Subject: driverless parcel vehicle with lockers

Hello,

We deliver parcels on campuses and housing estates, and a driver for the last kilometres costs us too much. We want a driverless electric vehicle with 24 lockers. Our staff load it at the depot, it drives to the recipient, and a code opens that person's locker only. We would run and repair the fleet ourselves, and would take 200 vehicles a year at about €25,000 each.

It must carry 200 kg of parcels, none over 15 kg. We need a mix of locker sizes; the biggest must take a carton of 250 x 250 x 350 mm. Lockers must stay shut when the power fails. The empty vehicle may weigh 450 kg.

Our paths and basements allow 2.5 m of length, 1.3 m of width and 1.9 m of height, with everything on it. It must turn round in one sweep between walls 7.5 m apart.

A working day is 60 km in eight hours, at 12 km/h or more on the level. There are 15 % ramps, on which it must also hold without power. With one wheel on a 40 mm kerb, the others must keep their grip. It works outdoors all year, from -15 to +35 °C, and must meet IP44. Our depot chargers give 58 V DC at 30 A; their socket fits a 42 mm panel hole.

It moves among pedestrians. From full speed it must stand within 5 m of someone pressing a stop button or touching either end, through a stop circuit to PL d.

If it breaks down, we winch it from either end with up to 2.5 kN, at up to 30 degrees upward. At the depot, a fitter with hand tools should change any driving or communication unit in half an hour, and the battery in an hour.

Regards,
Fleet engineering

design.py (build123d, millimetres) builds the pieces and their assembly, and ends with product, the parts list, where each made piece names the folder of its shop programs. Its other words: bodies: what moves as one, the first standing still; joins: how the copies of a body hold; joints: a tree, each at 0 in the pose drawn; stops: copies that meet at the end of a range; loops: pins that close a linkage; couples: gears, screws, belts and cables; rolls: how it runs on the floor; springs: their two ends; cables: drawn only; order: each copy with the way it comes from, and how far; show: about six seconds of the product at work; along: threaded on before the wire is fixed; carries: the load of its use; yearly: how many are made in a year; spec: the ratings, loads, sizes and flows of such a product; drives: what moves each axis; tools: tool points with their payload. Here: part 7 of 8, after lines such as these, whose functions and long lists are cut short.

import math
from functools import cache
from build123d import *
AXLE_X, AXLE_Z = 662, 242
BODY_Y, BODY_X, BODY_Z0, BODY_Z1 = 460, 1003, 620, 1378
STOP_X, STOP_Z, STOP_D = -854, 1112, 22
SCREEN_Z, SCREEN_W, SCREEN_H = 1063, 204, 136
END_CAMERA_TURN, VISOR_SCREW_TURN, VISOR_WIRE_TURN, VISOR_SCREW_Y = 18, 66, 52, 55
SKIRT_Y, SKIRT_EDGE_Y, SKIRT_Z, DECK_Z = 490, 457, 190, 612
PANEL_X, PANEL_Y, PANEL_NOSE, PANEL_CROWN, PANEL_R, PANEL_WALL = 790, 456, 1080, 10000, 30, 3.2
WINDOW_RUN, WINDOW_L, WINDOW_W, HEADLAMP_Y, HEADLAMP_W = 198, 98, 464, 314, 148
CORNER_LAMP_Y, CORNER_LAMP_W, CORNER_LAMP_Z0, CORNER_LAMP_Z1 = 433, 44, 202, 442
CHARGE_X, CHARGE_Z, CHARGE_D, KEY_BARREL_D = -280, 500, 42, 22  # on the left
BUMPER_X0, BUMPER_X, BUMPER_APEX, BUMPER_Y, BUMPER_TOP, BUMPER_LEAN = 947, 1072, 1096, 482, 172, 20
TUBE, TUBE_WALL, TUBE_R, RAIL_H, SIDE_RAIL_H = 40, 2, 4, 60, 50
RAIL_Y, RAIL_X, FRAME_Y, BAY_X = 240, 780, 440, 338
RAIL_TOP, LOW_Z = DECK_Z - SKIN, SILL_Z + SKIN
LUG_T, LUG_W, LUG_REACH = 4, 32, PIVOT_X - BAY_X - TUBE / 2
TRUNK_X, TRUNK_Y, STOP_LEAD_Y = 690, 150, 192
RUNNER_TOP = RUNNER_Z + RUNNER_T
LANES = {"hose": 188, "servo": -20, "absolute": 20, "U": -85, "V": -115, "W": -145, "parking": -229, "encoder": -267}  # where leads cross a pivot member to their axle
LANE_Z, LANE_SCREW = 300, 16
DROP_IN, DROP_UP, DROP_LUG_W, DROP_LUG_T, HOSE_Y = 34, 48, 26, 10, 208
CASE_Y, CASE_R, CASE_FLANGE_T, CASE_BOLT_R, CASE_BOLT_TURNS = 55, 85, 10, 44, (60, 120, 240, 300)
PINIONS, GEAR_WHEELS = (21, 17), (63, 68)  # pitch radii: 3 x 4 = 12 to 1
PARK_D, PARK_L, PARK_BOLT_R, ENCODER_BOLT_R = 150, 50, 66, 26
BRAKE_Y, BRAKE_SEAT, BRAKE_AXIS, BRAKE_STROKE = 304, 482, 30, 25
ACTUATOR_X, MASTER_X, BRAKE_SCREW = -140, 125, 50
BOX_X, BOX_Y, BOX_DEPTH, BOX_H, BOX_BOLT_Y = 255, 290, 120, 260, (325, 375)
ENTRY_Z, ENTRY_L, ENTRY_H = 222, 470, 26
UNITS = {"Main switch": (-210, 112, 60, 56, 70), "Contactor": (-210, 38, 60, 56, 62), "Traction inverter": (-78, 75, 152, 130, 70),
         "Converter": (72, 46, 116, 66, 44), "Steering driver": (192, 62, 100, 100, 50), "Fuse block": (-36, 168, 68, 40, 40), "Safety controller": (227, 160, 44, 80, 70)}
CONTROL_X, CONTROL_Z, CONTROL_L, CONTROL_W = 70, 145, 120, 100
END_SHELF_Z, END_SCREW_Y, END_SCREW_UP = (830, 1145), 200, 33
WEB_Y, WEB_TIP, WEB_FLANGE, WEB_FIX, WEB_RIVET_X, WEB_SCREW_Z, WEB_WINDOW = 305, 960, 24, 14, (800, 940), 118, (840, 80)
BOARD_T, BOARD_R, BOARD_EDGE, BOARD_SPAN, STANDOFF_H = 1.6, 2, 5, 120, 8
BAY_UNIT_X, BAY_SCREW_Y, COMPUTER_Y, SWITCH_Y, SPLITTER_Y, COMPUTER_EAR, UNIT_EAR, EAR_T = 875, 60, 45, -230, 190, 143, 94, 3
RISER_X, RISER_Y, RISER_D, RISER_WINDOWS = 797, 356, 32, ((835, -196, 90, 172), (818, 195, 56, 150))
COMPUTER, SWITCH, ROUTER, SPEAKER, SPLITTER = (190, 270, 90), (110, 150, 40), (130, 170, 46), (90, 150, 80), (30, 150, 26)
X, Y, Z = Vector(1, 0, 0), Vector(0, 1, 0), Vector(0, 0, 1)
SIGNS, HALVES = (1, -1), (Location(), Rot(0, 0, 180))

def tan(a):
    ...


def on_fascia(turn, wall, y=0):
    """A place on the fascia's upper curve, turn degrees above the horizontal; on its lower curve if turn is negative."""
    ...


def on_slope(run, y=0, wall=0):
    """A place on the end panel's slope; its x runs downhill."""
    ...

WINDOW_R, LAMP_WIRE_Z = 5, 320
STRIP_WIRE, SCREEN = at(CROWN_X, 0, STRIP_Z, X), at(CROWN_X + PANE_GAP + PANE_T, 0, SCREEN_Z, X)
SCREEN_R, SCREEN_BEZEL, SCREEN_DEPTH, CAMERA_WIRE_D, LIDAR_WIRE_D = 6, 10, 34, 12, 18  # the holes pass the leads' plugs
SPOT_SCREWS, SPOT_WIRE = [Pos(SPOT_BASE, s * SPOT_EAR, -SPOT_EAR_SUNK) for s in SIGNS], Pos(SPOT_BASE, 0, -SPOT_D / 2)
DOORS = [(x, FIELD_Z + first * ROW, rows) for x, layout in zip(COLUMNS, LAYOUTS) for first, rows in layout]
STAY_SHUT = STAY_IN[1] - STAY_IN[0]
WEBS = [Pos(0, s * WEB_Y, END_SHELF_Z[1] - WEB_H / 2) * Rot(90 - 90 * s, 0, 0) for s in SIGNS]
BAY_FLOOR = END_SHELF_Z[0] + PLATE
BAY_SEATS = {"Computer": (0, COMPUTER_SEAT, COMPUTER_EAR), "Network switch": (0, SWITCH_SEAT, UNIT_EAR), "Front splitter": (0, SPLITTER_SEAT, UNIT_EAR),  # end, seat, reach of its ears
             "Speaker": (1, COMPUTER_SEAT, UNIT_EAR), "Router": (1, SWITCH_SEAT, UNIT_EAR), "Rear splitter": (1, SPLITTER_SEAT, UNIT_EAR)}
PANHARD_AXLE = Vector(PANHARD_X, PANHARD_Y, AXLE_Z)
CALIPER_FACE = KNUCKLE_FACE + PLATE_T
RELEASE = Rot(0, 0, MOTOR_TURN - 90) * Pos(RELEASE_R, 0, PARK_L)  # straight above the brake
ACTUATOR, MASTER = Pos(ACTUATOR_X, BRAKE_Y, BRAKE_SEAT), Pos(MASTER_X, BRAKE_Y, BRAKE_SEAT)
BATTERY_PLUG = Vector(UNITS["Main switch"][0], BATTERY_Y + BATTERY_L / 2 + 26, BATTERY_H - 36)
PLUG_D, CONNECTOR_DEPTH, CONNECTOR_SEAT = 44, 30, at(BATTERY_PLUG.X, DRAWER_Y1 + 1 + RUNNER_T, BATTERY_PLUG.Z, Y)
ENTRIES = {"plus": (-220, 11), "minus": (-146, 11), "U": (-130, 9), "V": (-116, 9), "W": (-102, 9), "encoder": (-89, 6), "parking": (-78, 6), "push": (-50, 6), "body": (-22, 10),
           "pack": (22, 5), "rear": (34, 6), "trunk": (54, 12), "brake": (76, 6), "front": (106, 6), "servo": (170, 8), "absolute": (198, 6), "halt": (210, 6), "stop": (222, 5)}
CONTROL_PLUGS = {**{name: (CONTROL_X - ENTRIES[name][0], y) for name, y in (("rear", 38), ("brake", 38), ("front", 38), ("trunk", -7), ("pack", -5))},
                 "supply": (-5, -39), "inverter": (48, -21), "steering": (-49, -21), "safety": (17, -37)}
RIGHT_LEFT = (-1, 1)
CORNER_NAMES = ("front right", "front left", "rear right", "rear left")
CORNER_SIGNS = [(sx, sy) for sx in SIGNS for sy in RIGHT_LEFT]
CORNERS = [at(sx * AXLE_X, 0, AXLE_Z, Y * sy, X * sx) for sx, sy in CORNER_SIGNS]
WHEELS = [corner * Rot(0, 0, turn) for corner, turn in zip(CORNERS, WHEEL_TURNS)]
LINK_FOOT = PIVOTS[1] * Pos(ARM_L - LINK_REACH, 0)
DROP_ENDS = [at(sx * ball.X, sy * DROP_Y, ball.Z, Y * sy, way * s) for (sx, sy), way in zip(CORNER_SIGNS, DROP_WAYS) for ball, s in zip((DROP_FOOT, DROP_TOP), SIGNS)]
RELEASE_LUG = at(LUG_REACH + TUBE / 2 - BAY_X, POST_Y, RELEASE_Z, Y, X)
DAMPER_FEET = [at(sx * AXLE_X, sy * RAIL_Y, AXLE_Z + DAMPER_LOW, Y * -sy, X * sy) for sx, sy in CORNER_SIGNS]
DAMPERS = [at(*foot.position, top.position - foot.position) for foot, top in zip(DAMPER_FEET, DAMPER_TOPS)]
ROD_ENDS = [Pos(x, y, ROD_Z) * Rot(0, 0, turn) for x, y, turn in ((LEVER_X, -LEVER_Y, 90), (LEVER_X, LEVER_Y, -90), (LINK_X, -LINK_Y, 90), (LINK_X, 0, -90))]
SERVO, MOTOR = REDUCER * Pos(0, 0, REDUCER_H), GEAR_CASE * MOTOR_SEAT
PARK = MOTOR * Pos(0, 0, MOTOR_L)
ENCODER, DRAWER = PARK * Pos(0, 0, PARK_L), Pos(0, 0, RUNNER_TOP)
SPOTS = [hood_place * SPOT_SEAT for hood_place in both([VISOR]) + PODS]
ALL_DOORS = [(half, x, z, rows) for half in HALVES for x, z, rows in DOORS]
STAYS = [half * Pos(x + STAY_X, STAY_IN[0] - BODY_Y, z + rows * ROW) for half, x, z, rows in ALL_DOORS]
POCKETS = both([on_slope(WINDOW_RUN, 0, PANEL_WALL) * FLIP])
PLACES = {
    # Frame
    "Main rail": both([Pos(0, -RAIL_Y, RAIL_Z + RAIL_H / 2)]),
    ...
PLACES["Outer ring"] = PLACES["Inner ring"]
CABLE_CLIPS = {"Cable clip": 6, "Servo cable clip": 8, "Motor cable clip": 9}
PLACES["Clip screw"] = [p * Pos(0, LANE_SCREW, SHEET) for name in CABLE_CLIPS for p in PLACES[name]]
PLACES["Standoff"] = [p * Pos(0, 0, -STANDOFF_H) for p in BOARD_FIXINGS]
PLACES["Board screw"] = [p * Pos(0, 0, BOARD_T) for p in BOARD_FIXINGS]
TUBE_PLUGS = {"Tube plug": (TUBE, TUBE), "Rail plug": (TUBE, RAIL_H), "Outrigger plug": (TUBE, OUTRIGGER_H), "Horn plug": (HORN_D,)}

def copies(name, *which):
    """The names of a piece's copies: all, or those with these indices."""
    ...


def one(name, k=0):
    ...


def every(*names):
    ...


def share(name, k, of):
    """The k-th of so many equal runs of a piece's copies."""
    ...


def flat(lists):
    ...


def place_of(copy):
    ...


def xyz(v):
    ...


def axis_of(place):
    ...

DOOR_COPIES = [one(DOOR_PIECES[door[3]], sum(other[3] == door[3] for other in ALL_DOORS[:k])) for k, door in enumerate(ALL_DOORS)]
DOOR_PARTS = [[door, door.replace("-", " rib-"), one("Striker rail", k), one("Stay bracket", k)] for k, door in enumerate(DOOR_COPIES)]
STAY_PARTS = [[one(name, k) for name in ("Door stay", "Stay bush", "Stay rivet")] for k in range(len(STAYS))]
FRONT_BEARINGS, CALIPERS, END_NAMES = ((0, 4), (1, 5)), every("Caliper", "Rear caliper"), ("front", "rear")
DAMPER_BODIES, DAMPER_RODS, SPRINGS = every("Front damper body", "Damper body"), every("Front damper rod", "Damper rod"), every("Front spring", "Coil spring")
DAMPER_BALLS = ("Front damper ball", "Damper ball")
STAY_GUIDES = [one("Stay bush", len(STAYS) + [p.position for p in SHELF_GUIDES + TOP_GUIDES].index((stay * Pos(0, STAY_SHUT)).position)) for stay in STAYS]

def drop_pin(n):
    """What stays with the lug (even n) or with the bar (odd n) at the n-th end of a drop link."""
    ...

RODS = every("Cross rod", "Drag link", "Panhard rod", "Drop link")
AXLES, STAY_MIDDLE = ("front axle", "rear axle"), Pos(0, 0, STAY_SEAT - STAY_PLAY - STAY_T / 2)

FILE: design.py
LOOPS = [
    *({"between": [f"stay {k + 1}", "frame"], "at": xyz((stay * STAY_MIDDLE * Pos(0, STAY_SHUT)).position), "axis": xyz(Z), "type": "slot", "along": xyz(Y)} for k, stay in enumerate(STAYS)),
    {"between": ["drag link", "front right knuckle"], "at": xyz(ROD_ENDS[2].position), "axis": xyz(Z)},
    {"between": ["cross rod", "front left knuckle"], "at": xyz(ROD_ENDS[1].position), "axis": xyz(Z)},
    {"between": ["panhard rod", "front axle"], "at": xyz(PANHARD_AXLE), "axis": xyz(Z), "type": "ball"},
    {"between": ["trailing link", "rear axle"], "at": xyz(LINK_FOOT.position), "axis": xyz(Y), "type": "ball"},
    *({"between": [f"{corner} {body}", AXLES[k // 2]], "at": xyz(feet[k].position), "axis": xyz(Y), "type": "ball"}
      for body, feet in (("damper body", DAMPER_FEET), ("drop link", DROP_ENDS[::2])) for k, corner in enumerate(CORNER_NAMES)),
]
COUPLES = [
    {"follows": "steering rotor", "drive": "steering", "ratio": 80, "between": ["Reducer sun-1", "Reducer output-1"], "unit": True},
    *({"follows": f"{CORNER_NAMES[k + 2]} wheel", "drive": "traction", "ratio": 1, "between": [one("Side gear", k), "Differential-1"], "unit": True} for k in (0, 1)),  # as when running straight: in a bend the differential lets them differ
    {"follows": "countershaft", "drive": "traction", "ratio": -GEAR_WHEELS[1] / PINIONS[1], "between": ["Countershaft-1", "Differential-1"], "unit": True},
    {"follows": "drive rotor", "drive": "countershaft", "ratio": -GEAR_WHEELS[0] / PINIONS[0], "between": ["Input pinion-1", "Countershaft-1"], "unit": True},
]
DRIVES = [
    {"joint": "traction", "by": ["Motor stator-1", "Motor rotor-1"], "rated": 90, "peak": 300, "speed": 990, "brake": True},
    {"joint": "steering", "by": ["Servo stator-1", "Servo rotor-1"], "rated": 90, "peak": 200, "speed": 40},
    {"joint": "brake", "by": ["Brake actuator-1", "Actuator rod-1"], "rated": 1500, "peak": 2000, "speed": 60},
    *({"joint": f"latch {k + 1}", "by": [one("Latch case", k), one("Latch claw", k)], "rated": 1.2, "peak": 2.4, "speed": 60} for k in range(len(ALL_DOORS))),
]


# ---- Joins. Welds are MIG seams, TIG on aluminium, spot welds on the doors. Glue is polyurethane panel adhesive; under caps, lamps, sensors and foam it is
# acrylic tape, which is cut through to change them. Sealant closes the body covers' seams, the roof's laps, the bays' floors and the axle flanges
def joined(how, firsts, seconds):
    """Each of firsts to its partner: seconds are shared out evenly among them."""
    return [[a, seconds[k * len(seconds) // len(firsts)], how] for k, a in enumerate(firsts)]


def skirt_of(side, end):
    """The fender at the front (0) or rear (1) of the right side, or the same on the side that is turned round."""
    return one("Right fender", side) if end == 0 else one("Left fender", 1 - side)


RAIL_AT = ["Main rail-1", "Main rail-2", "Main rail-2", "Main rail-1"]
SKIRT_FITTINGS = {}
for side in (0, 1):
    clips, tabs = share("Skirt clip", side, 2), share("Arch tab", side, 2)
    SKIRT_FITTINGS |= {every("Right skirt", "Left skirt")[side]: clips[:-2] + tabs[2:6], skirt_of(side, 0): [clips[-2], *tabs[:2]], skirt_of(side, 1): [clips[-1], *tabs[6:]]}
CAPS = (["Front right cap-1", "Front left cap-1"], ["Rear left cap-1", "Rear right cap-1"])
FASCIAS, GLASSES, STRIPS = (every(f"Front {name}", f"Rear {name}") for name in ("fascia", "glass", "light strip"))
CORNER_LAMPS = every("Front right lamp", "Front left lamp", "Rear left lamp", "Rear right lamp")
BAY_SHELVES, RISER_GROMMETS = [[one("End shelf", end), one("Top shelf", end)] for end in (0, 1)], every("Trunk grommet", "Stop lead grommet")
GASKETS = [share("Outer gasket", side, 2) + share("Inner gasket", side, 2) for side in (0, 1)]
DAMPER_TOP_LUGS, STRUT_LUG_COPIES, RELEASE_LUGS = (copies("Lug")[a:b] for a, b in ((0, 8), (8, 16), (16, 17)))
JOINS = [
    *([a, b, "weld"] for a in copies("Upper cross member") + copies("End tie") for b in copies("Main rail")),
    *([a, b, "weld"] for a in copies("Side rail") for b in copies("Lower cross member") + every("Front runner", "Rear runner")),
    *(join for name in ("Upper cross member", "Lower cross member", "Pivot member") for join in joined("weld", copies("Post"), copies(name))),
    *joined("weld", copies("Outrigger"), RAIL_AT), *joined("weld", copies("Horn"), RAIL_AT), *joined("weld", copies("Horn"), copies("Bumper bar")),
    *joined("weld", copies("Pivot lug"), ["Pivot member-2"]), *joined("weld", DAMPER_TOP_LUGS, copies("Main rail") * 2), *joined("weld", RELEASE_LUGS, ["Post-3"]),
    *joined("weld", STRUT_LUG_COPIES, [one(name, end) for end in (0, 1) for name in ("Lower cross member", "Bumper bar")]), *joined("weld", copies("Tow eye"), copies("Bumper bar")),
    *([lug, member, "weld"] for lug in copies("Nose lug") for member in ("Pivot member-1", "Lower cross member-1")), ["Drawer keeper-1", "Front runner-1", "weld"],
    *joined("weld", every("Panhard post", "Panhard diagonal"), ["End tie-1"]), *joined("weld", every("Panhard diagonal", "Panhard lug"), every("Panhard post")),
    ["Brake bracket-1", "Main rail-2", "weld"], ["Connector bracket-1", "Rear runner-1", "weld"], *joined("crimp", copies("Bumper nut"), copies("Bumper bar")),
    *joined("crimp", copies("Rivet nut"), copies("Main rail")), *joined("press", copies("Runner nut"), every("Front runner", "Rear runner")),
    *joined("press", copies("Tube plug"), [one(name, end) for end in (0, 1) for name in ("Upper cross member", "Lower cross member", "Bumper bar")]),
    *joined("press", copies("Rail plug"), copies("Main rail")), *joined("press", every("Outrigger plug", "Horn plug"), every("Outrigger", "Horn")),
    *joined("weld", copies("Bar seat"), copies("Upper cross member")), *joined("press", copies("Flange dowel"), every("Transaxle case")),
    *joined("weld", copies("Nose eye"), every("Drawbar", "Trailing arm", "Trailing link", "Trailing link")), *joined("press", copies("Nose socket"), copies("Nose eye")),
    *joined("weld", copies("Drawbar gusset"), every("Drawbar")), *joined("weld", copies("Lock stop"), copies("Yoke")),
    *joined("weld", share("Damper lug", 0, 2) + share("Drop link lug", 0, 2) + every("Drawbar", "Drawbar gusset", "Panhard ear", "Yoke", "Servo bracket"), every("Front beam")),
    *(join for firsts in (share("Drop link lug", 1, 2), share("Damper lug", 1, 2), copies("Axle flange"), copies("Bearing housing")) for join in joined("weld", firsts, copies("Axle tube"))),
    ["Trailing arm-1", "Axle tube-1", "weld"], *joined("weld", copies("Link lug"), ["Axle tube-2"]),
    *joined("weld", copies("Rear caliper plate"), copies("Bearing housing")), *joined("press", copies("Shaft seal"), copies("Bearing housing")),
    *joined("press", copies("Inner ring", 2, 3), copies("Half shaft")), *joined("press", copies("Key"), copies("Half shaft")),
    *joined("weld", copies("Knuckle lever"), copies("Knuckle")), *joined("weld", copies("Front caliper plate"), copies("Knuckle")),
    *joined("weld", copies("Stub axle"), copies("Front caliper plate")), *joined("press", copies("Stub axle"), copies("Knuckle")),
    *joined("press", copies("Kingpin bush"), copies("Knuckle")), *joined("press", copies("Outer ring", 0, 4, 1, 5), copies("Front hub")),
    *joined("press", copies("Wheel stud"), every("Front hub", "Rear hub")),
    ["Steering arm-1", "Reducer output-1", "clamp"],
    *joined("press", copies("Box nut") + share("Standoff", 3, 4), every("Electrical box")), ["Cable entry-1", "Electrical box-1", "snap"], ["Lid seal-1", "Box lid-1", "glue"],
    ["Key grommet-1", "Box lid-1", "snap"], *joined("press", copies("Clip nut"), copies("Skirt clip")), *joined("press", copies("Arch nut"), copies("Arch tab")),
    *([fitting, skirt, "glue"] for skirt, fittings in SKIRT_FITTINGS.items() for fitting in fittings),
    *joined("glue", copies("Hatch tab"), every("Left skirt")), *joined("press", copies("Hatch nut"), copies("Hatch tab")),
    *joined("glue", copies("Touch edge"), copies("Bumper")),
    *(join for firsts in (copies("Panel bracket"), copies("Sensor pocket"), copies("Headlamp"), CORNER_LAMPS) for join in joined("glue", firsts, copies("End panel"))),
    *joined("glue", copies("Radar"), copies("Sensor pocket")), ["Pocket window-1", "Sensor pocket-2", "glue"],
    *joined("weld", copies("Surround post"), copies("Surround head")), *joined("weld", copies("Surround post"), copies("Surround foot")),
    *joined("glue", GASKETS[0] + GASKETS[1], copies("Face frame")), *([part, door, "weld"] for door, *parts in DOOR_PARTS for part in parts),
    *joined("weld", copies("Hinge lug"), copies("Face frame")), *joined("press", copies("Hinge pin"), copies("Hinge lug")),
    *joined("press", copies("End pin")[::2], copies("Surround foot")), *joined("press", copies("End pin")[1::2], copies("Surround head")),
    *joined("snap", copies("Wire grommet"), every("Ceiling")), *joined("press", copies("Filler nut"), every("Floor")), *joined("press", copies("Web nut"), copies("End web")),
    *joined("glue", copies("Side camera"), copies("Cant rail")),
    *joined("press", copies("Mast nut") + copies("Standoff", *range(12)), every("Ceiling")), *joined("press", copies("End nut"), flat(BAY_SHELVES)),
    *joined("press", copies("Bay nut"), [shelf for lower, upper in BAY_SHELVES for shelf in (lower, lower, upper)]), *joined("press", copies("Fan nut"), copies("End shelf")),
    *joined("snap", RISER_GROMMETS, copies("End shelf")), ["Fan grommet-1", "Shroud-1", "snap"],
    *joined("glue", copies("Cap tape"), flat(CAPS)), *joined("glue", copies("Cap tape"), flat(shelves * 2 for shelves in BAY_SHELVES)),
    *joined("glue", copies("Brow glass"), FASCIAS), *joined("glue", copies("Glass seal"), FASCIAS),
    *joined("glue", STRIPS, copies("Brow glass")), *joined("glue", copies("End camera"), copies("Brow glass")), ["Touch screen-1", "Rear glass-1", "glue"],
    *([one(marker, end), CAPS[end][hand], "glue"] for end in (0, 1) for hand, marker in enumerate(("Right marker", "Left marker"))),
    *joined("glue", every("Dome antenna", "Fin antenna", "Hatch kerb"), every("Roof")), *joined("glue", copies("Roof seal"), FASCIAS),
    *joined("glue", every("Visor chin", "Pod chin"), every("Visor", "Pod")), ["Neck-1", "Pedestal-1", "glue"],
    *joined("snap", copies("Roof grommet"), every("Roof")), ["Neck seal-1", "Neck-1", "snap"],
    *joined("weld", every("Mast foot", "Mast head"), every("Mast")),
]


# ---- Order of assembly
def put(what, way=None, travel=100, **more):
    return {"put": [what] if isinstance(what, str) else list(what), **({"from": xyz(way), "travel": travel} if way else {}), **more}


def along(names, travel=40, sense=1):
    """Each copy along its own z; those that come the same way go in one step."""
    ways = {}
    for name in names:
        ways.setdefault(tuple(xyz(axis_of(place_of(name)) * sense)), []).append(name)
    return [put(some, Vector(way), travel) for way, some in ways.items()]


def reached(names, travel, way=None):
    """Each copy is brought in from its side of the vehicle (or from way), then goes along its own z."""
    paths = {}
    for name in names:
        place = place_of(name)
        paths.setdefault((tuple(xyz(axis_of(place) * travel)), tuple(xyz((way or Y * math.copysign(1, place.position.Y)) * 350))), []).append(name)
    return [put(some, path=[list(move) for move in path]) for path, some in paths.items()]


def built(name, steps, way=None, travel=100, **more):
    """A group that is built aside, then put."""
    return [{"group": name, "steps": steps}, put("@" + name, way, travel, **more)]


def outward(k):
    return Y * CORNER_SIGNS[k][1]


def axle_lug_steps(k):
    return [put(lug, Z, 60) for lug in (*share("Damper lug", k, 4), one("Drop link lug", k))]


def disc_steps(k):
    return [put(one("Hub washer", k), outward(k)), put(one("Hub nut", k), outward(k)), put(one("Brake disc", k), outward(k)),
            put(CALIPERS[k], X * CORNER_SIGNS[k][0]), *along(share("Caliper screw", k, 4), 25)]


def bearing(k, way):
    return put([one("Inner ring", k), one("Outer ring", k)], way)


def front_corner(k):
    out = outward(k)
    knuckle = [put(one("Knuckle", k)), put(one("Knuckle lever", k), -X), put(one("Front caliper plate", k), out), put(one("Stub axle", k), out), *along(share("Kingpin bush", k, 2) + [one("Grease nipple", k)])]
    hub = [put(one("Front hub", k)), put(share("Wheel stud", k, 4), -out), bearing(FRONT_BEARINGS[k][0], -out), put(one("Bearing spacer", k), out), bearing(FRONT_BEARINGS[k][1], out)]
    return [*built(f"{CORNER_NAMES[k]} knuckle", knuckle, out), put(share("Kingpin shim", k, 2), out, 60), put(one("Kingpin", k), Z, 130), put(one("Kingpin nut", k), -Z),
            *built(f"{CORNER_NAMES[k]} hub", hub, out, 120), *disc_steps(k)]


def rod_steps(k):
    ends = [(n, -Plane(PLACES["Rod end"][n]).x_dir) for n in (2 * k, 2 * k + 1)]
    return [put(RODS[k]), *flat(built(f"rod end {n + 1}", [put([one("Rod end", n), one("Rod end ball", n)]), put(one("Rod lock nut", n), -way, 30)], way, 30) for n, way in ends)]


def rear_corner(k):
    n, out = k - 2, outward(k)
    housing = built(f"{CORNER_NAMES[k]} housing", [put(one("Bearing housing", n)), put(one("Rear caliper plate", n), -out)], out)
    arm = [put(copies("Link lug"), X, 60)] if n else built("trailing arm", [put("Trailing arm-1"), put("Nose eye-2", Y, 60)], out, 300)
    bush = [] if n else [put(["Nose socket-2", "Nose ball-2"], out, 60)]
    tube = [put(one("Axle tube", n)), put(one("Axle flange", n), -out), *arm, *axle_lug_steps(k), *housing, *bush, put(one("Shaft seal", n), out)]
    shaft = [put(one("Half shaft", n)), bearing(k, out), put(one("Key", n), Plane(WHEELS[k]).x_dir, 20)]
    return [put(share("Flange dowel", n, 2), out, 30), *built(f"{CORNER_NAMES[k]} tube", tube, out), *along(share("Axle flange screw", n, 2), 30), *built(f"{CORNER_NAMES[k]} shaft", shaft, out, 420), put(one("Bearing retainer", n), out),
            *along(share("Retainer screw", n, 2)), *built(f"{CORNER_NAMES[k]} hub", [put(one("Rear hub", n)), put(share("Wheel stud", k, 4), -out)], out), *disc_steps(k)]


def damper_steps(k):
    up = axis_of(DAMPERS[k])
    coil_over = [put([DAMPER_BODIES[k], DAMPER_RODS[k], *copies(DAMPER_BALLS[k // 2], k % 2, k % 2 + 2)]), put(SPRINGS[k], -up, 220), put(one("Spring seat", k), -up), put(one("Seat lock ring", k), -up)]
    return [*built(f"{CORNER_NAMES[k]} damper", coil_over, up, 300), *along([one("Damper bolt", 4 + k)], 55), *reached([one("Suspension nut", 4 + k)], 18, X * CORNER_SIGNS[k][0])]

def roll_bar_steps(end):
    """The bar goes on the frame with its links hanging from it, before the axle."""
    way, steps = X * SIGNS[end], [put(one("Roll bar", end)), put(share("Bar bush", end, 2), Z, 40)]
    for k in (2 * end, 2 * end + 1):
        ball, spacer, bolt, nut = drop_pin(2 * k + 1)
        steps += [put(spacer, -outward(k), 20), *built(f"drop link {k + 1}", rod_steps(3 + k), -outward(k), 40), *along([bolt, nut], 50)]
    return [*built(f"roll bar {end + 1}", steps, -Z, 160), put(share("Bar strap", end, 2), way, 50), *along(share("Strap screw", end, 2))]


FRAME_STEPS = [
    put("Lower cross member-1"), put(copies("Side rail"), -X), put("Lower cross member-2", -X), put(every("Front runner", "Rear runner"), Z), put(every("Connector bracket", "Drawer keeper"), Z),
    put(copies("Post"), Z), put(copies("Pivot member"), Z, 320), put(copies("Upper cross member"), Z), put(copies("Main rail"), Z), put(copies("End tie"), Z),
    *flat([put(share("Horn", end, 2), X * s), put(one("Bumper bar", end), -Z)] for end, s in enumerate(SIGNS)), put(copies("Outrigger"), Z), put(copies("Tow eye"), Z),
    put(copies("Pivot lug") + share("Bar seat", 1, 2), -X), put(share("Bar seat", 0, 2), X),
    put(DAMPER_TOP_LUGS + STRUT_LUG_COPIES + every("Nose lug", "Panhard post"), -Z, 130), put(every("Panhard diagonal", "Panhard lug"), X, 60), put(RELEASE_LUGS, Y),
    put("Brake bracket-1", Y, 250), *along(every("Rivet nut", "Runner nut", "Bumper nut", *TUBE_PLUGS), 30),
]
ARM_STEPS = [*rod_steps(1), put("Link spacer-4", Z), put("Steering arm-1", Z), put("Arm bolt-1", -Z, 60), put("Lever nut-4", Z)]
FRONT_AXLE_STEPS = [
    put("Front beam-1"), *built("drawbar", [put("Drawbar-1"), put("Nose eye-1", Y, 60)], Y, 320), put("Servo bracket-1", Z), put(copies("Drawbar gusset"), -Z), put(copies("Panhard ear"), X),
    *flat([*axle_lug_steps(k), *built(f"yoke {k + 1}", [put(one("Yoke", k)), put(one("Lock stop", k), outward(k))], outward(k))] for k in (0, 1)),
    put(["Nose socket-1", "Nose ball-1"], Y, 60), *front_corner(0), *front_corner(1),
    *built("cross rod", rod_steps(0), -X, 400), *built("steering arm", ARM_STEPS, -X, 400), put(copies("Link spacer", 0, 1, 2), -X), *along(copies("Lever bolt"), 46), *along(copies("Lever nut", 0, 1, 2)),
    put(every("Reducer case", "Reducer output", "Reducer sun"), Z), *along(copies("Reducer screw")), put("Pinch bolt-1", Y, 110), put(every("Servo stator", "Servo rotor"), Z), *along(copies("Servo screw")),
    *damper_steps(0), *damper_steps(1),
]
LINK_STEPS = [put("Trailing link-1"), put(copies("Nose eye", 2, 3), Y, 60), put(copies("Nose socket", 2, 3) + copies("Nose ball", 2, 3), Y, 60)]
REAR_AXLE_STEPS = [
    put(every("Transaxle case", "Differential", "Side gear", "Countershaft", "Input pinion")), put(every("Motor stator", "Motor rotor"), Y), *along(copies("Motor screw")),
    put(every("Parking brake", "Friction disc"), Y), *along(copies("Parking brake screw"), 70), put("Encoder-1", Y), *along(copies("Encoder screw")), *rear_corner(2), *rear_corner(3),
    *built("trailing link", LINK_STEPS, -Z), *along(["Pivot bolt-3"], 95), *along(["Suspension nut-12"], 20), *damper_steps(2), *damper_steps(3),
]
HANGING_STEPS = [
    *roll_bar_steps(0), *roll_bar_steps(1), *built("front axle", FRONT_AXLE_STEPS, -Z, 450), *built("rear axle", REAR_AXLE_STEPS, -Z, 450), *along(copies("Pivot bolt", 0, 1) + copies("Nose bolt"), 100),
    *along(copies("Damper bolt", *range(4)), 60), *(put(one("Suspension nut", k), path=[xyz(Y * -18 * sy), xyz(X * 70 * sx), xyz(Y * 350 * sy)]) for k, (sx, sy) in enumerate(CORNER_SIGNS)),
    *along(copies("Suspension nut", 8, 9, 10), 25),
    *(put(copies("Link spacer", 8 + 4 * end, 10 + 4 * end), -X * s, 30) for end, s in enumerate(SIGNS)), *along(copies("Drop link bolt")[::2], 50), *along(copies("Drop link nut")[::2], 18),
    *built("panhard rod", rod_steps(2), X), put(copies("Link spacer")[4:8], X), *reached(copies("Panhard bolt"), 52, X), *along(copies("Panhard nut")),
    put(copies("Bumper strut"), -Z), *reached(copies("Strut bolt"), 55, -Z), *reached(copies("Strut nut"), 22, -Z),
]
BOX_STEPS = [
    put("Electrical box-1"), *along(copies("Box nut"), 20), *along(share("Standoff", 3, 4), 20, -1), put("Cable entry-1", -Y), put(every(*UNITS), Y, 130), put("Heat sink-1", -Y), *along(every("Unit screw", "Sink screw"), 130),
    put("Control board-1", Y, 130), *along(share("Board screw", 3, 4), 130), *built("lid", [put("Box lid-1"), put("Lid seal-1", -Y), put("Key grommet-1", Y)], Y, 130), *along(copies("Lid screw")),
]


def end_panel_steps(end):
    way, normal = X * SIGNS[end], -axis_of(POCKETS[end])
    pocket = built(f"pocket {end + 1}", [put(one("Sensor pocket", end)), put(one("Radar", end), way)], -normal, 80)
    panel = [put(one("End panel", end)), *along(share("Panel bracket", end, 2), 60, -1), put(share("Headlamp", end, 2), -normal, 60), *pocket,
             *([put("Pocket window-1", normal)] if end else []), put(CORNER_LAMPS[2 * end:2 * end + 2], way)]
    return [*built(f"bumper {end + 1}", [put(one("Bumper", end)), put(one("Touch edge", end), Z)], -Z), *along(share("Bumper bolt", end, 2)),
            *built(f"end panel {end + 1}", panel, way, 300), *along(share("Panel screw", end, 2))]


def skirt_steps(skirt):
    out = Y * math.copysign(1, place_of(SKIRT_FITTINGS[skirt][0]).position.Y)
    tabs = flat(built(f"hatch tab {k + 1}", [put(tab), put(one("Hatch nut", k), -out, 10)], -out) for k, tab in enumerate(copies("Hatch tab")))
    socket = [put("Charge socket-1", out), put("Charge socket nut-1", -out), *tabs] if skirt == "Left skirt-1" else []
    fittings = [built(name.lower(), [put(name), *along([name.replace("Skirt clip", "Clip nut").replace("Arch tab", "Arch nut")], 10)], -out) for name in SKIRT_FITTINGS[skirt]]
    return built(skirt.lower(), [put(skirt), *flat(fittings), *socket], out)


def carcass_side(side):
    out, ahead, shelves = Y * -SIGNS[side], X * SIGNS[side], share("Shelf", side, 2)
    dividers = share("Divider", side, 2)
    return [put(dividers[1], out, 450), put(shelves[2:4], out, path=[xyz(-ahead * 50), xyz(out * 450)]), put(shelves[4:6], out, 450), put(dividers[0], -ahead, path=[xyz(-ahead * 30), xyz(out * 450)]),
            put(dividers[2], ahead, path=[xyz(ahead * 50), xyz(out * 450)]), put(shelves[:2], -ahead, 400), put(shelves[6:], out, 450)]


def locker_front(side):
    out, ahead = Y * -SIGNS[side], X * SIGNS[side]
    surround = [put(one("Surround foot", side)), put(share("Surround post", side, 2), Z), put(one("Surround head", side), Z)]
    return [put(share("Stay hanger", side, 2), path=[xyz(-Z * 30), xyz(out * 120)]), *along(share("Hanger rivet", side, 2), 20),
            *built(f"face frame {side + 1}", [put(one("Face frame", side)), put(share("Hinge lug", side, 2), out)], out),
            put(share("Latch case", side, 2) + share("Latch claw", side, 2), path=[xyz(-ahead * 48), xyz(out * 120)]), *along(share("Latch screw", side, 2)),
            put(GASKETS[side], out), *built(f"surround {side + 1}", surround, out)]


def hood_steps(name, k):
    return [put(name), put(every("Visor chin", "Pod chin")[k], -Z), put(one("Spot lidar", k), axis_of(SPOTS[k])), *along(share("Spot screw", k, 4), 70)]


def body_end_steps(end):
    way, (lower, upper), nuts = X * SIGNS[end], BAY_SHELVES[end], share("Bay nut", end, 2)
    fascia_steps = [put(FASCIAS[end]), put([one("Brow glass", end), one("Glass seal", end)], way), put([STRIPS[end], one("End camera", end)], way),
                    *built(f"visor {end + 1}", hood_steps(one("Visor", end), end), way + Z), *along(share("Hood screw", end, 4)), put(one("Roof seal", end), -way)]
    floor_steps = [put(lower), *along(share("End nut", 2 * end, 4) + nuts[:4] + share("Fan nut", end, 2) + [RISER_GROMMETS[end]], 20),
                   put(one("Air duct", end), -Z), *along(share("Duct rivet", end, 2), 20)]
    steps = [*built(f"end shelf {end + 1}", floor_steps),
             *flat(built(f"end web {k + 1}", [put(one("End web", k)), *along(share("Web nut", k, 4), 20)], Z) for k in (2 * end, 2 * end + 1)),
             *built(f"top shelf {end + 1}", [put(upper), *along(share("End nut", 2 * end + 1, 4) + nuts[4:], 20)], Z), *along(share("Web rivet", end, 2), 20),
             *built(f"fascia {end + 1}", fascia_steps, way, 300), *along(share("Fascia bush", end, 2)), *along(share("Fascia nut", end, 2), 20)]
    for hand, marker in enumerate(("Right marker", "Left marker")):
        k, out = 2 * end + hand, Y * RIGHT_LEFT[hand] * SIGNS[end]
        button = [put(one("Stop button", 1 - hand), out), put(one("Stop button nut", 1 - hand), -out, 50)] if end else []
        steps += [put(share("Cap tape", k, 4) + share("Cap spacer", k, 4), out), put(CAPS[end][hand], out), *along(share("Cap rivet", k, 4), 20), put(one(marker, end), out), *button]
    return built(f"body end {end + 1}", steps, way) + reached(share("End screw", end, 2) + share("Web screw", end, 2), 80) + bay_steps(end)


def bay_steps(end):
    """All of it goes in through the hatch, as it does in service."""
    way, (*standing, hanging) = X * SIGNS[end], [one(name) for name, seat in BAY_SEATS.items() if seat[0] == end]

    def lifted(height):
        return [xyz(Z * height), xyz(way * 350)]

    steps = [put(hanging, path=lifted(-60)), put([*standing, one("Air filter", end)], path=lifted(70)), *along(share("Bay screw", end, 2), 100)]
    if end:
        steps += [*reached(copies("Filter screw"), 80, way), *built("rear hatch", [put(GLASSES[end]), put("Touch screen-1", way)], way)]
    else:
        steps += [put("Fan-1", path=lifted(110)), *reached(copies("Fan screw"), 80, way), *built("shroud", [put("Shroud-1"), put("Fan grommet-1", Z)], path=lifted(110)),
                  *along(copies("Shroud screw")), put(GLASSES[end], way)]
    return steps + along(share("Glass screw", end, 2))


def door_steps(k):
    out = Y * -SIGNS[k // len(DOORS)]
    return built(f"door {k + 1}", [put(DOOR_COPIES[k]), put(DOOR_PARTS[k][1:], -out), *(put(part, -Z, 20) for part in STAY_PARTS[k])], out, 300, aside={one("Latch claw", k): [0, 0, 6]})


def through_doors(names, side, first):
    out = Y * RIGHT_LEFT[side]
    doors = flat(DOOR_PARTS[k] + STAY_PARTS[k] for k in range(side * len(DOORS), (side + 1) * len(DOORS)))
    return put([copy for copy in names if place_of(copy).position.dot(out) > 0], path=[xyz(first), xyz(out * 350)], aside=dict.fromkeys(doors, xyz(out * 600)))


CARCASS_STEPS = [
    put("Floor-1"), *along(copies("Filler nut"), 20), put("Filler cover-1", Z), *along(copies("Filler screw")),
    *flat(built(f"bearer {k + 1}", [put(one("Bearer", k)), put(share("Crush tube", k, 2), Z, 120)], -Z) for k in (0, 1)), *along(copies("Bearer screw")),
    put("Centre wall-1", Z), *carcass_side(0), *carcass_side(1), put("Bulkhead-1", X), put("Bulkhead-2", -X), put(copies("Conduit"), Z, 560),
    *built("ceiling", [put("Ceiling-1"), *along(copies("Mast nut"), 20), *along(copies("Standoff", *range(12)), 20, -1)], Z), *along(every("Rivet", "Long rivet", "Wire grommet"), 20),
    *locker_front(0), *locker_front(1), *body_end_steps(0), *body_end_steps(1), put(copies("Lock board"), Z), *along(copies("Board screw", *range(12))),
    *flat(door_steps(k) for k in range(len(ALL_DOORS))), *(put(share("Hinge washer", k, 2) + share("Lug washer", k, 2), Y * RIGHT_LEFT[k], 40) for k in (0, 1)), *along(copies("End pin")),
    *(through_doors(copies("Hinge pin"), k, Z * 26) for k in (0, 1)), *(through_doors(copies("Stay spacer"), k, -Z * 30) for k in (0, 1)),
    *(through_doors(names, k, -Z * 35) for names in (STAY_GUIDES, copies("Stay rivet")[len(STAYS):] + copies("Top stay rivet")) for k in (0, 1)),
    put(copies("Waist rail"), -Z), *reached(copies("Foot screw"), 80, -Z),
]
ROOF_STEPS = [
    put("Roof-1"), put(every("Upstand", "Dome antenna", "Fin antenna", "Roof grommet", "Hatch kerb"), Z), *along(copies("Upstand rivet"), 20),
    *flat(built(f"pod {k + 1}", hood_steps(one("Pod", k), k + 2), Z) for k in (0, 1)), *along(share("Hood screw", 1, 2)),
]
ORDER = [
    *built("frame", FRAME_STEPS), *(put([clip for clip in every(*CABLE_CLIPS) if place_of(clip).position.X * s > 0], path=[[0, 0, 10], [200 * s, 0, 0], [0, 0, -300]]) for s in SIGNS),
    *along(copies("Clip screw")), put("Battery connector-1", Y), *along(copies("Connector screw")),
    put(every("Brake actuator", "Actuator rod"), Y, 200), put("Brake link-1", X, 30),
    *built("master cylinder", [put(every("Master cylinder", "Master piston")), put("Link lock nut-1", -X, 30)], path=[[20, 0, 0], [0, 200, 0]]), *along(copies("Brake unit screw"), 30),
    *HANGING_STEPS, *along(copies("Splitter")), *along(copies("Splitter screw"), 60), *along(every("Release handle", "Release nut")),
    *built("electrical box", BOX_STEPS, Y, 200), *along(copies("Box screw"), 25),
    *built("battery", [put("Battery drawer-1"), put("Battery-1", Z), *along(copies("Battery screw", 0, 1, 2, 3))], -Y, 650), *along(copies("Battery screw", 4, 5), 25),
    put("Belly pan-1", -Z), *along(copies("Pan screw")), *end_panel_steps(0), *end_panel_steps(1), *along(copies("Wheel liner"), 200), *reached(copies("Liner screw"), 25),
    put(copies("Sill"), -Z), *along(copies("Sill screw")),
    *flat(map(skirt_steps, SKIRT_FITTINGS)), *reached(copies("Arch screw"), 70), put("Service hatch-1", Y), *along(copies("Hatch screw")),
    put("Waist cover-1", Z), *along(copies("Waist sleeve")), *along(every("Waist screw", "Deck screw")), put(every("Body pad", "Pad sleeve"), Z),
    *flat([put([one("Wheel", k), one("Tyre", k)], outward(k), 200), put(share("Wheel nut", k, 4), outward(k))] for k in range(4)),
    *built("body", CARCASS_STEPS, Z), *flat([through_doors(copies("Body washer"), k, Z * 30), through_doors(copies("Body bolt"), k, Z * 140)] for k in (0, 1)),
    *flat(built(f"cant rail {k + 1}", [put(one("Cant rail", k)), put(one("Side camera", k), Y * RIGHT_LEFT[k])], Z) for k in (0, 1)), *reached(copies("Head screw"), 80, Z),
    *built("mast", [put("Mast foot-1"), put("Mast-1", Z), put("Mast head-1", Z), put("Roof lidar-1", Z), *along(share("Lidar screw", 0, 2))], Z), *along(copies("Mast screw")),
    *built("roof", ROOF_STEPS, Z, 400), *along(copies("Roof screw")),
    *built("pedestal", [put("Pedestal-1"), put("Neck-1", Z), put("Neck seal-1", Z)], Z, 350), *along(copies("Pedestal screw")), put("Sun cap-1", Z), *along(share("Lidar screw", 1, 2)),
]

# ---- Cables. The heavy ones are single cores with lugs; each other is a sheathed lead with its own return and a keyed plug at both ends. Long runs are tied to the frame.
# 51.2 V, 125 A (58 V at most, so nothing is earthed):  battery (BMS, 150 A fuse) - blind-mate connector - "plus", 25 mm2 - main switch with 125 A breaker.
#   "minus", 25 mm2, goes to the inverter's stud and on to the fuse block's bar. "pack" carries the BMS's CAN and the charging pilot to the control board.
#   through the contactor: traction inverter, 150 A peak - "U", "V", "W", 16 mm2 each; "encoder" to its encoder input; "parking" from its 24 V brake output.
#   through 25 mm2 to the fuse block: converter (20 A fuse) and steering driver (30 A fuse), 2 x 4 mm2 each - "servo", 3 x 2.5 mm2; "absolute" to its encoder input.
#   Charging, 30 A: socket - 2 x 6 mm2 and pilot - connector - the BMS's own charge port, with 40 A fuse, which is dead until a charger answers on the pilot.
# 24 V, 15 A:  converter - 10 A fuse - "push", 2 x 1.5 mm2 - the brake actuator's motor and logic.
# 12 V, 30 A:  converter - 20 A fuse - "body", 2 x 4 mm2, 15 A - front splitter - computer, switch with lidars, fan, and rear splitter - router, screen, speaker.
#   converter - 2 A fuse - safety controller, and nothing else.
#   converter - 15 A fuse - control board, which switches the lamps and speaks CAN to all drivers. Each lead that it feeds has its own blade fuse on the board:
#   "front" and "rear", 0.25 mm2, 2.5 A, 4 A fuses - splitters on the end ties - lamps, radar, touch edge.
#   "trunk", 0.75 mm2, 4 A, 7.5 A fuse, with CAN - front and rear splitter - lock boards, body lamps.
#   "brake" carries only the CAN of the actuator, which also reads the master cylinder's pressure and level.
#   Lamps, each switched alone: head, left, right, tail, stop, reversing (the flush lamps at the rear), the front strip, and the rear strip as a high stop lamp.
#   The switch has its own 2 x 1.5 mm2 lead, and gives each of the five lidars Ethernet and fused 12 V in one lead (41 W in all).
#   The computer feeds the four cameras and both GNSS antennas; the fin's cellular lead goes to the router.
#   Each lock board runs its 12 latch motors, one at a time, and reads their door switches.
# Stop: "stop" leads two pulsed channels, one through each contact of both buttons, to the safety controller, which also watches both touch edges and the charging
#   socket's plug-present contact; no processor lies between. Its outputs don't pass the control board. Each of four leads of their own carries two pulsed channels and a
#   check-back, and no supply; either channel alone stops, and a short or a stuck channel is found by the next pulse or check-back and bars the restart.
#   At once: the inverter's torque off, and through "halt" the service brake on all four wheels (0.4 g: at rest from 15 km/h in 1.1 s and 2.2 m).
#   1.5 s later: the steering driver's torque off, and both ends of the contactor's coil open, which also drops the parking brake.
#   The controller also stops at 0.2 g sideways, reckoned from speed and steering angle; then the steering driver's torque goes off at once.
#   For this, "encoder" and "absolute" also carry their encoders' second outputs, which the drivers pass on by plain wires.
# Heat: inverter and converter (120 W at rated drive) stand on the heat sink; with the box's walls it sheds about 5 W/K.
def cable(d, *way, finish="black rubber"):
    """Straights through points (x, y, z), bent at three diameters and more; a fourth word names the body if it isn't the frame."""
    spots, through = [Vector(*tuple(p)[:3]) for p in way], []
    runs = [(b - a).normalized() for a, b in zip(spots, spots[1:])]
    for point, spot, before, after in zip(way, spots, runs[:1] + runs, runs + runs[-1:]):
        body, reach = (*point, "frame")[3], 3.1 * d * tan(before.get_angle(after) / 2)
        for p, run in [(spot - before * reach, before), (spot + after * reach, after)][:1 + (reach > 0.1)]:
            through.append([body, [round(c, 2) for c in p], xyz(run)])
    return {"d": d, "finish": finish, "through": through}


def on(place, x=0, y=0, z=0, *body):
    return (*(place * Pos(x, y, z)).position, *body)


def leaving(name, turn_y, *way, finish="black rubber"):
    """A cable that comes out of the electrical box through its entry, and turns at turn_y inside it."""
    x, d = ENTRIES[name]
    if name in CONTROL_PLUGS:
        z = RUNNER_TOP + CONTROL_Z + CONTROL_PLUGS[name][1]
        inside = [(x, BOARD_FACE, z), (x, turn_y, z)]
    else:
        top = max(h + height / 2 for middle, h, width, height, depth in UNITS.values() if abs(x - middle) < width / 2)
        inside = [(x, turn_y, RUNNER_TOP + top)]
    return cable(d, *inside, (x, turn_y, LOOM_Z), *((x, *p) if len(p) == 2 else p for p in way), finish=finish)


def in_box(d, *way, finish="black rubber"):
    """Points along the vehicle, off the back wall, and above the box's floor."""
    return cable(d, *((x, BOX_Y + off, RUNNER_TOP + h) for x, off, h in way), finish=finish)


def off_board(name, off):
    """Straight out from a socket of the control board."""
    x, y = CONTROL_PLUGS[name]
    return [(CONTROL_X - x, height, CONTROL_Z + y) for height in (STANDOFF_H + BOARD_T, off)]


ORANGE, LOOM_Z, BOARD_FACE, TIE_X, TIE_Z = "orange rubber", RUNNER_TOP + ENTRY_Z, BOX_Y + STANDOFF_H + BOARD_T, RAIL_X + SPLITTER[2] / 2, RAIL_TOP - TUBE / 2
PLUG_Z, SPLITTER_FOOT, UNDER_FLOOR = RUNNER_TOP + BATTERY_PLUG.Z, END_SHELF_Z[1] - SPLITTER[2], 675
CONNECTOR_Y, OVER_BAR = CONNECTOR_SEAT.position.Y, 584
PLUG_BACK, STOP_WAY_Z = CONNECTOR_Y + CONNECTOR_DEPTH, WEBS[0].position.Z + WEB_WINDOW[1]
FRONT_AXLE, REAR_AXLE = AXLES
LEAD_TURN, LEAD_LOOP = Rot(0, 0, 15), 165  # the motor's tail rises with the left wheel, so its leads stand in slack loops
CABLES = [
    leaving("plus", 345, (255, LOOM_Z), (200, PLUG_Z), (PLUG_BACK, PLUG_Z), finish=ORANGE),
    leaving("minus", 345, (260, LOOM_Z), (BATTERY_PLUG.X + 10, 200, PLUG_Z), (BATTERY_PLUG.X + 10, PLUG_BACK, PLUG_Z)),
    leaving("pack", 332, (222, LOOM_Z), (222, 445), (-182, 222, 445), (-182, 180, PLUG_Z + 20), (-182, PLUG_BACK, PLUG_Z + 20)),
    *(leaving(phase, 336, (205, LOOM_Z), (205, LANE_Z + 16 * k), (-280, 205, LANE_Z + 16 * k), (-280, -LANES[phase], LANE_Z), (-385, -LANES[phase], LANE_Z),
              *(on(MOTOR, x, 0, -LANES[phase] - CASE_Y, REAR_AXLE) for x in (215, 92)), finish=ORANGE) for k, phase in enumerate("WVU")),
    *(leaving(name, 336, (y, LOOM_Z), (y, 445), (-280, y, 445), (-280, -LANES[name], LANE_Z), (-375, -LANES[name], LANE_Z), on(seat, *far, REAR_AXLE), on(seat, *near, REAR_AXLE))
      for name, y, seat, far, near in (("encoder", 250, ENCODER * LEAD_TURN, (LEAD_LOOP, 0, 30), (21, 0, 16)), ("parking", 236, PARK * LEAD_TURN, (LEAD_LOOP, 0, 24), (PARK_D / 2, 0, 24)))),
    cable(5, on(RELEASE_LUG, z=LUG_T / 2 - 30), on(RELEASE_LUG, z=-100), (-330, 288, 390), on(PARK * RELEASE, 0, 0, 28, REAR_AXLE), on(PARK * RELEASE, 0, 0, 0, REAR_AXLE)),  # Bowden cable
    leaving("stop", 320, (STOP_LEAD_Y, LOOM_Z), (STOP_LEAD_Y, OVER_BAR), (-TRUNK_X, STOP_LEAD_Y, OVER_BAR), (-TRUNK_X, STOP_LEAD_Y, UNDER_FLOOR), (-RISER_X, STOP_LEAD_Y, UNDER_FLOOR),
            (-RISER_X, -RISER_Y, UNDER_FLOOR), (-RISER_X, -RISER_Y, STOP_Z), (STOP_X + 5, -385, STOP_Z), (STOP_X + 5, 42 - BODY_Y, STOP_Z)),
    *(leaving(name, 326, (y, LOOM_Z), (x, y, LOOM_Z), (x, LANES[name], LANE_Z), (390, LANES[name], LANE_Z), on(SERVO, -125, side, z, FRONT_AXLE), on(SERVO, -38, side, z, FRONT_AXLE), finish=finish)
      for name, x, y, side, z, finish in (("servo", 272, 170, -5, 72, ORANGE), ("absolute", 284, 185, 6, 94, "black rubber"))),
    leaving("brake", 332, (266, LOOM_Z), (266, 462), (-255, 266, 462), on(ACTUATOR, -115, 0, 74), on(ACTUATOR, -85, 0, 74)),
    leaving("push", 315, (252, LOOM_Z), (252, 462), (-265, 252, 462), on(ACTUATOR, -125, -10, 87), on(ACTUATOR, -85, -10, 87)),
    leaving("halt", 320, (238, LOOM_Z), (238, 462), (-246, 238, 462), on(ACTUATOR, -106, -10, 62), on(ACTUATOR, -85, -10, 62)),
    *(leaving(name, 332, (205, LOOM_Z), (205, OVER_BAR), (s * 660, 205, OVER_BAR), (s * 720, 205, 558), (s * TIE_X, 205, 558), (s * TIE_X, 140, TIE_Z), (s * TIE_X, SPLITTER[1] / 2, TIE_Z)) for name, s in (("front", 1), ("rear", -1))),
    *(leaving(name, turn, (TRUNK_Y + by, LOOM_Z), (TRUNK_Y + by, OVER_BAR - 16), (TRUNK_X, TRUNK_Y + by, OVER_BAR - 16), (TRUNK_X, TRUNK_Y + by, UNDER_FLOOR),
              (RISER_X + 6 - by, TRUNK_Y + by, UNDER_FLOOR), (RISER_X + 6 - by, RISER_Y, UNDER_FLOOR), (RISER_X + 6 - by, RISER_Y, STOP_WAY_Z),
              (BAY_UNIT_X, 254 - 2 * by, STOP_WAY_Z), (BAY_UNIT_X, 254 - 2 * by, SPLITTER_FOOT)) for name, turn, by in (("trunk", 346, 0), ("body", 324, 13))),
    cable(12, (CHARGE_X, SKIRT_Y - 44, CHARGE_Z), (CHARGE_X, 230, CHARGE_Z), (BATTERY_PLUG.X, CONNECTOR_Y + 15, CHARGE_Z), (BATTERY_PLUG.X, CONNECTOR_Y + 15, PLUG_Z + 30), finish=ORANGE),
    # inside the box: main switch, contactor, inverter; plus and minus to the fuse block, and from there converter (in and out), steering driver and board; the board's own leads
    in_box(11, (-210, 32, 84), (-210, 32, 66), finish=ORANGE), in_box(11, (-180, 32, 22), (-154, 32, 22), finish=ORANGE),
    in_box(11, (-194, 20, 140), (-194, 20, 180), (-70, 20, 180), finish=ORANGE), in_box(11, (-36, 20, 140), (-36, 20, 148)),
    in_box(10, (-30, 41.5, 160), (-30, 98, 160), (34, 98, 46), (34, 45.5, 46), finish=ORANGE), in_box(10, (-16, 41.5, 160), (-16, 92, 160), (50, 92, 46), (50, 45.5, 46)),
    in_box(10, (-44, 41.5, 178), (-44, 108, 178), (173, 108, 62), (173, 51.5, 62), finish=ORANGE),
    in_box(8, *off_board("supply", 72), (-14, 72, 180), (-14, 41.5, 180)), in_box(4, *off_board("inverter", 34), (-2, 34, 124)),
    in_box(4, *off_board("steering", 34), (128, 34, 104), (142, 34, 104)), in_box(7, *off_board("safety", 56), (160, 56, 150), (205, 56, 150)),
    # the safety controller's own supply, and its outputs to inverter, contactor and steering driver
    in_box(4, (-58, 41.5, 160), (-58, 117, 160), (216, 117, 180), (216, 71.5, 180)), in_box(5, (216, 71.5, 132), (216, 117, 132), (-78, 117, 100), (-78, 71.5, 100)),
    in_box(5, (234, 71.5, 132), (234, 117, 132), (234, 117, 38), (-210, 117, 38), (-210, 63.5, 38)), in_box(5, (222, 20, 120), (222, 20, 112)),
    # the encoders' second outputs, from inverter and steering driver on to the safety controller
    in_box(5, (228, 71.5, 146), (228, 117, 146), (-60, 117, 114), (-60, 71.5, 114)), in_box(5, (234, 20, 120), (234, 20, 112)),
]
for k, (sx, sy) in enumerate(CORNER_SIGNS):  # brake lines: front and rear circuit
    port, out, z, axle, y = MASTER_X + 38 * sx + 12 * sy * sx, 345 + 8 * (1 - sy), BRAKE_SEAT + BRAKE_AXIS, AXLES[k // 2], sy * LANES["hose"]
    hub = f"{CORNER_NAMES[k]} knuckle" if sx > 0 else axle
    # Each hose is tied to its axle's tube. From there a front one arches to the caliper, with slack for full lock.
    bow, entry = (((685, HOSE_Y, 274), (745, 255, 330)), 300) if sx > 0 else (((700, HOSE_Y, 274), (772, 275, AXLE_Z)), 325)
    CABLES.append(cable(6, (port, BRAKE_Y + 18, z), (port, out, z), (sx * (302 - 6 * sy), out, z - 30), (sx * (302 - 6 * sy), y, z - 30), (sx * (302 - 6 * sy), y, LANE_Z), (sx * 390, y, LANE_Z),
                        (sx * 460, y, 238, axle), (sx * 600, sy * HOSE_Y, 238, axle), (sx * 645, sy * HOSE_Y, 274, axle), *((sx * u, sy * v, w, axle) for u, v, w in bow),
                        on(CORNERS[k], 110, 0, entry, hub), on(CORNERS[k], 110, 0, CALIPER_FACE - 8, hub)))


def at_both_ends(d, *way):
    return [cable(d, *(on(end, *p) for p in way)) for end in HALVES]


TIE_LOW, RADAR_PLACE = TIE_Z - SPLITTER[0] / 2, PLACES["Radar"][0]
CABLES += at_both_ends(4, (TIE_X, 8, TIE_LOW), (TIE_X, 8, RADAR_PLACE.position.Z), on(RADAR_PLACE, z=-40), on(RADAR_PLACE))  # radar
CABLES += at_both_ends(4, (TIE_X, -8, TIE_LOW), (TIE_X, -8, 400), (1028, -8, 260), (1028, -8, 180), (BUMPER_APEX - 27, -8, 180))  # touch edge
for s in SIGNS:
    CABLES += at_both_ends(4, (TIE_X, s * 26, TIE_LOW), (TIE_X, s * 26, 542), on(on_slope(90, s * 255, 18)), on(on_slope(WINDOW_RUN + 1 - WINDOW_L / 2, s * 255, 18)))  # flush lamps
    CABLES += at_both_ends(4, (TIE_X, s * 44, TIE_LOW), (TIE_X, s * 44, 500), (1030, s * 230, 380), (1030, s * CORNER_LAMP_Y, 380), (1030, s * CORNER_LAMP_Y, LAMP_WIRE_Z),
                           (PANEL_NOSE - 9.2, s * CORNER_LAMP_Y, LAMP_WIRE_Z))  # upright lamps

# In the body's end bays and above the lockers
ATTIC, SWITCH_TOP, ROUTER_TOP, COMPUTER_SIDE, SCREEN_BACK = 1310, BAY_FLOOR + SWITCH[2], BAY_FLOOR + ROUTER[2], COMPUTER_Y - COMPUTER[1] / 2, SCREEN.position.X - SCREEN_DEPTH


def to_switch(k, *way):
    """Runs on over the lockers, and drops through the top shelf into the k-th socket of the network switch."""
    x, y = 820 + 40 * (k % 2), SWITCH_Y + 39 - 13 * k
    z = way[-1][2]
    return cable(6, *way, *[(-300, y, z)] * (way[-1][0] < -400), (x, y, z), (x, y, SWITCH_TOP))


def to_computer(k, *way):
    x, y, z = 797 + 14 * k, COMPUTER_SIDE - 34, BAY_FLOOR + 40
    return cable(4, *way, (x, y, 1285), (x, y, z), (x, COMPUTER_SIDE, z))


def up_from_splitter(y, z):
    """Out of a splitter's back, and up through the top shelf."""
    x, level = RISER_WINDOWS[1][0], SPLITTER_FOOT + 10
    return (BAY_UNIT_X - SPLITTER[0] / 2, y, level), (x, y, level), (x, y, z)


def down_from_splitter(d, end, y, z, *way):
    return cable(d, *(on(end, *p) for p in ((BAY_UNIT_X, y, SPLITTER_FOOT), (BAY_UNIT_X, y, z), *way)))


def to_screen(y):
    """It hangs in a loop, so that the hatch comes far enough off to unplug it."""
    return (945, y, 940), (945, y, SCREEN_Z), (SCREEN_BACK, y, SCREEN_Z)


def out_of_hood(k):
    return on(SPOTS[k] * SPOT_WIRE), on(SPOTS[k] * SPOT_WIRE, z=-23)


VISOR_WIRE, CAMERA_WIRE = on_fascia(VISOR_WIRE_TURN, 0), on_fascia(END_CAMERA_TURN, 0)
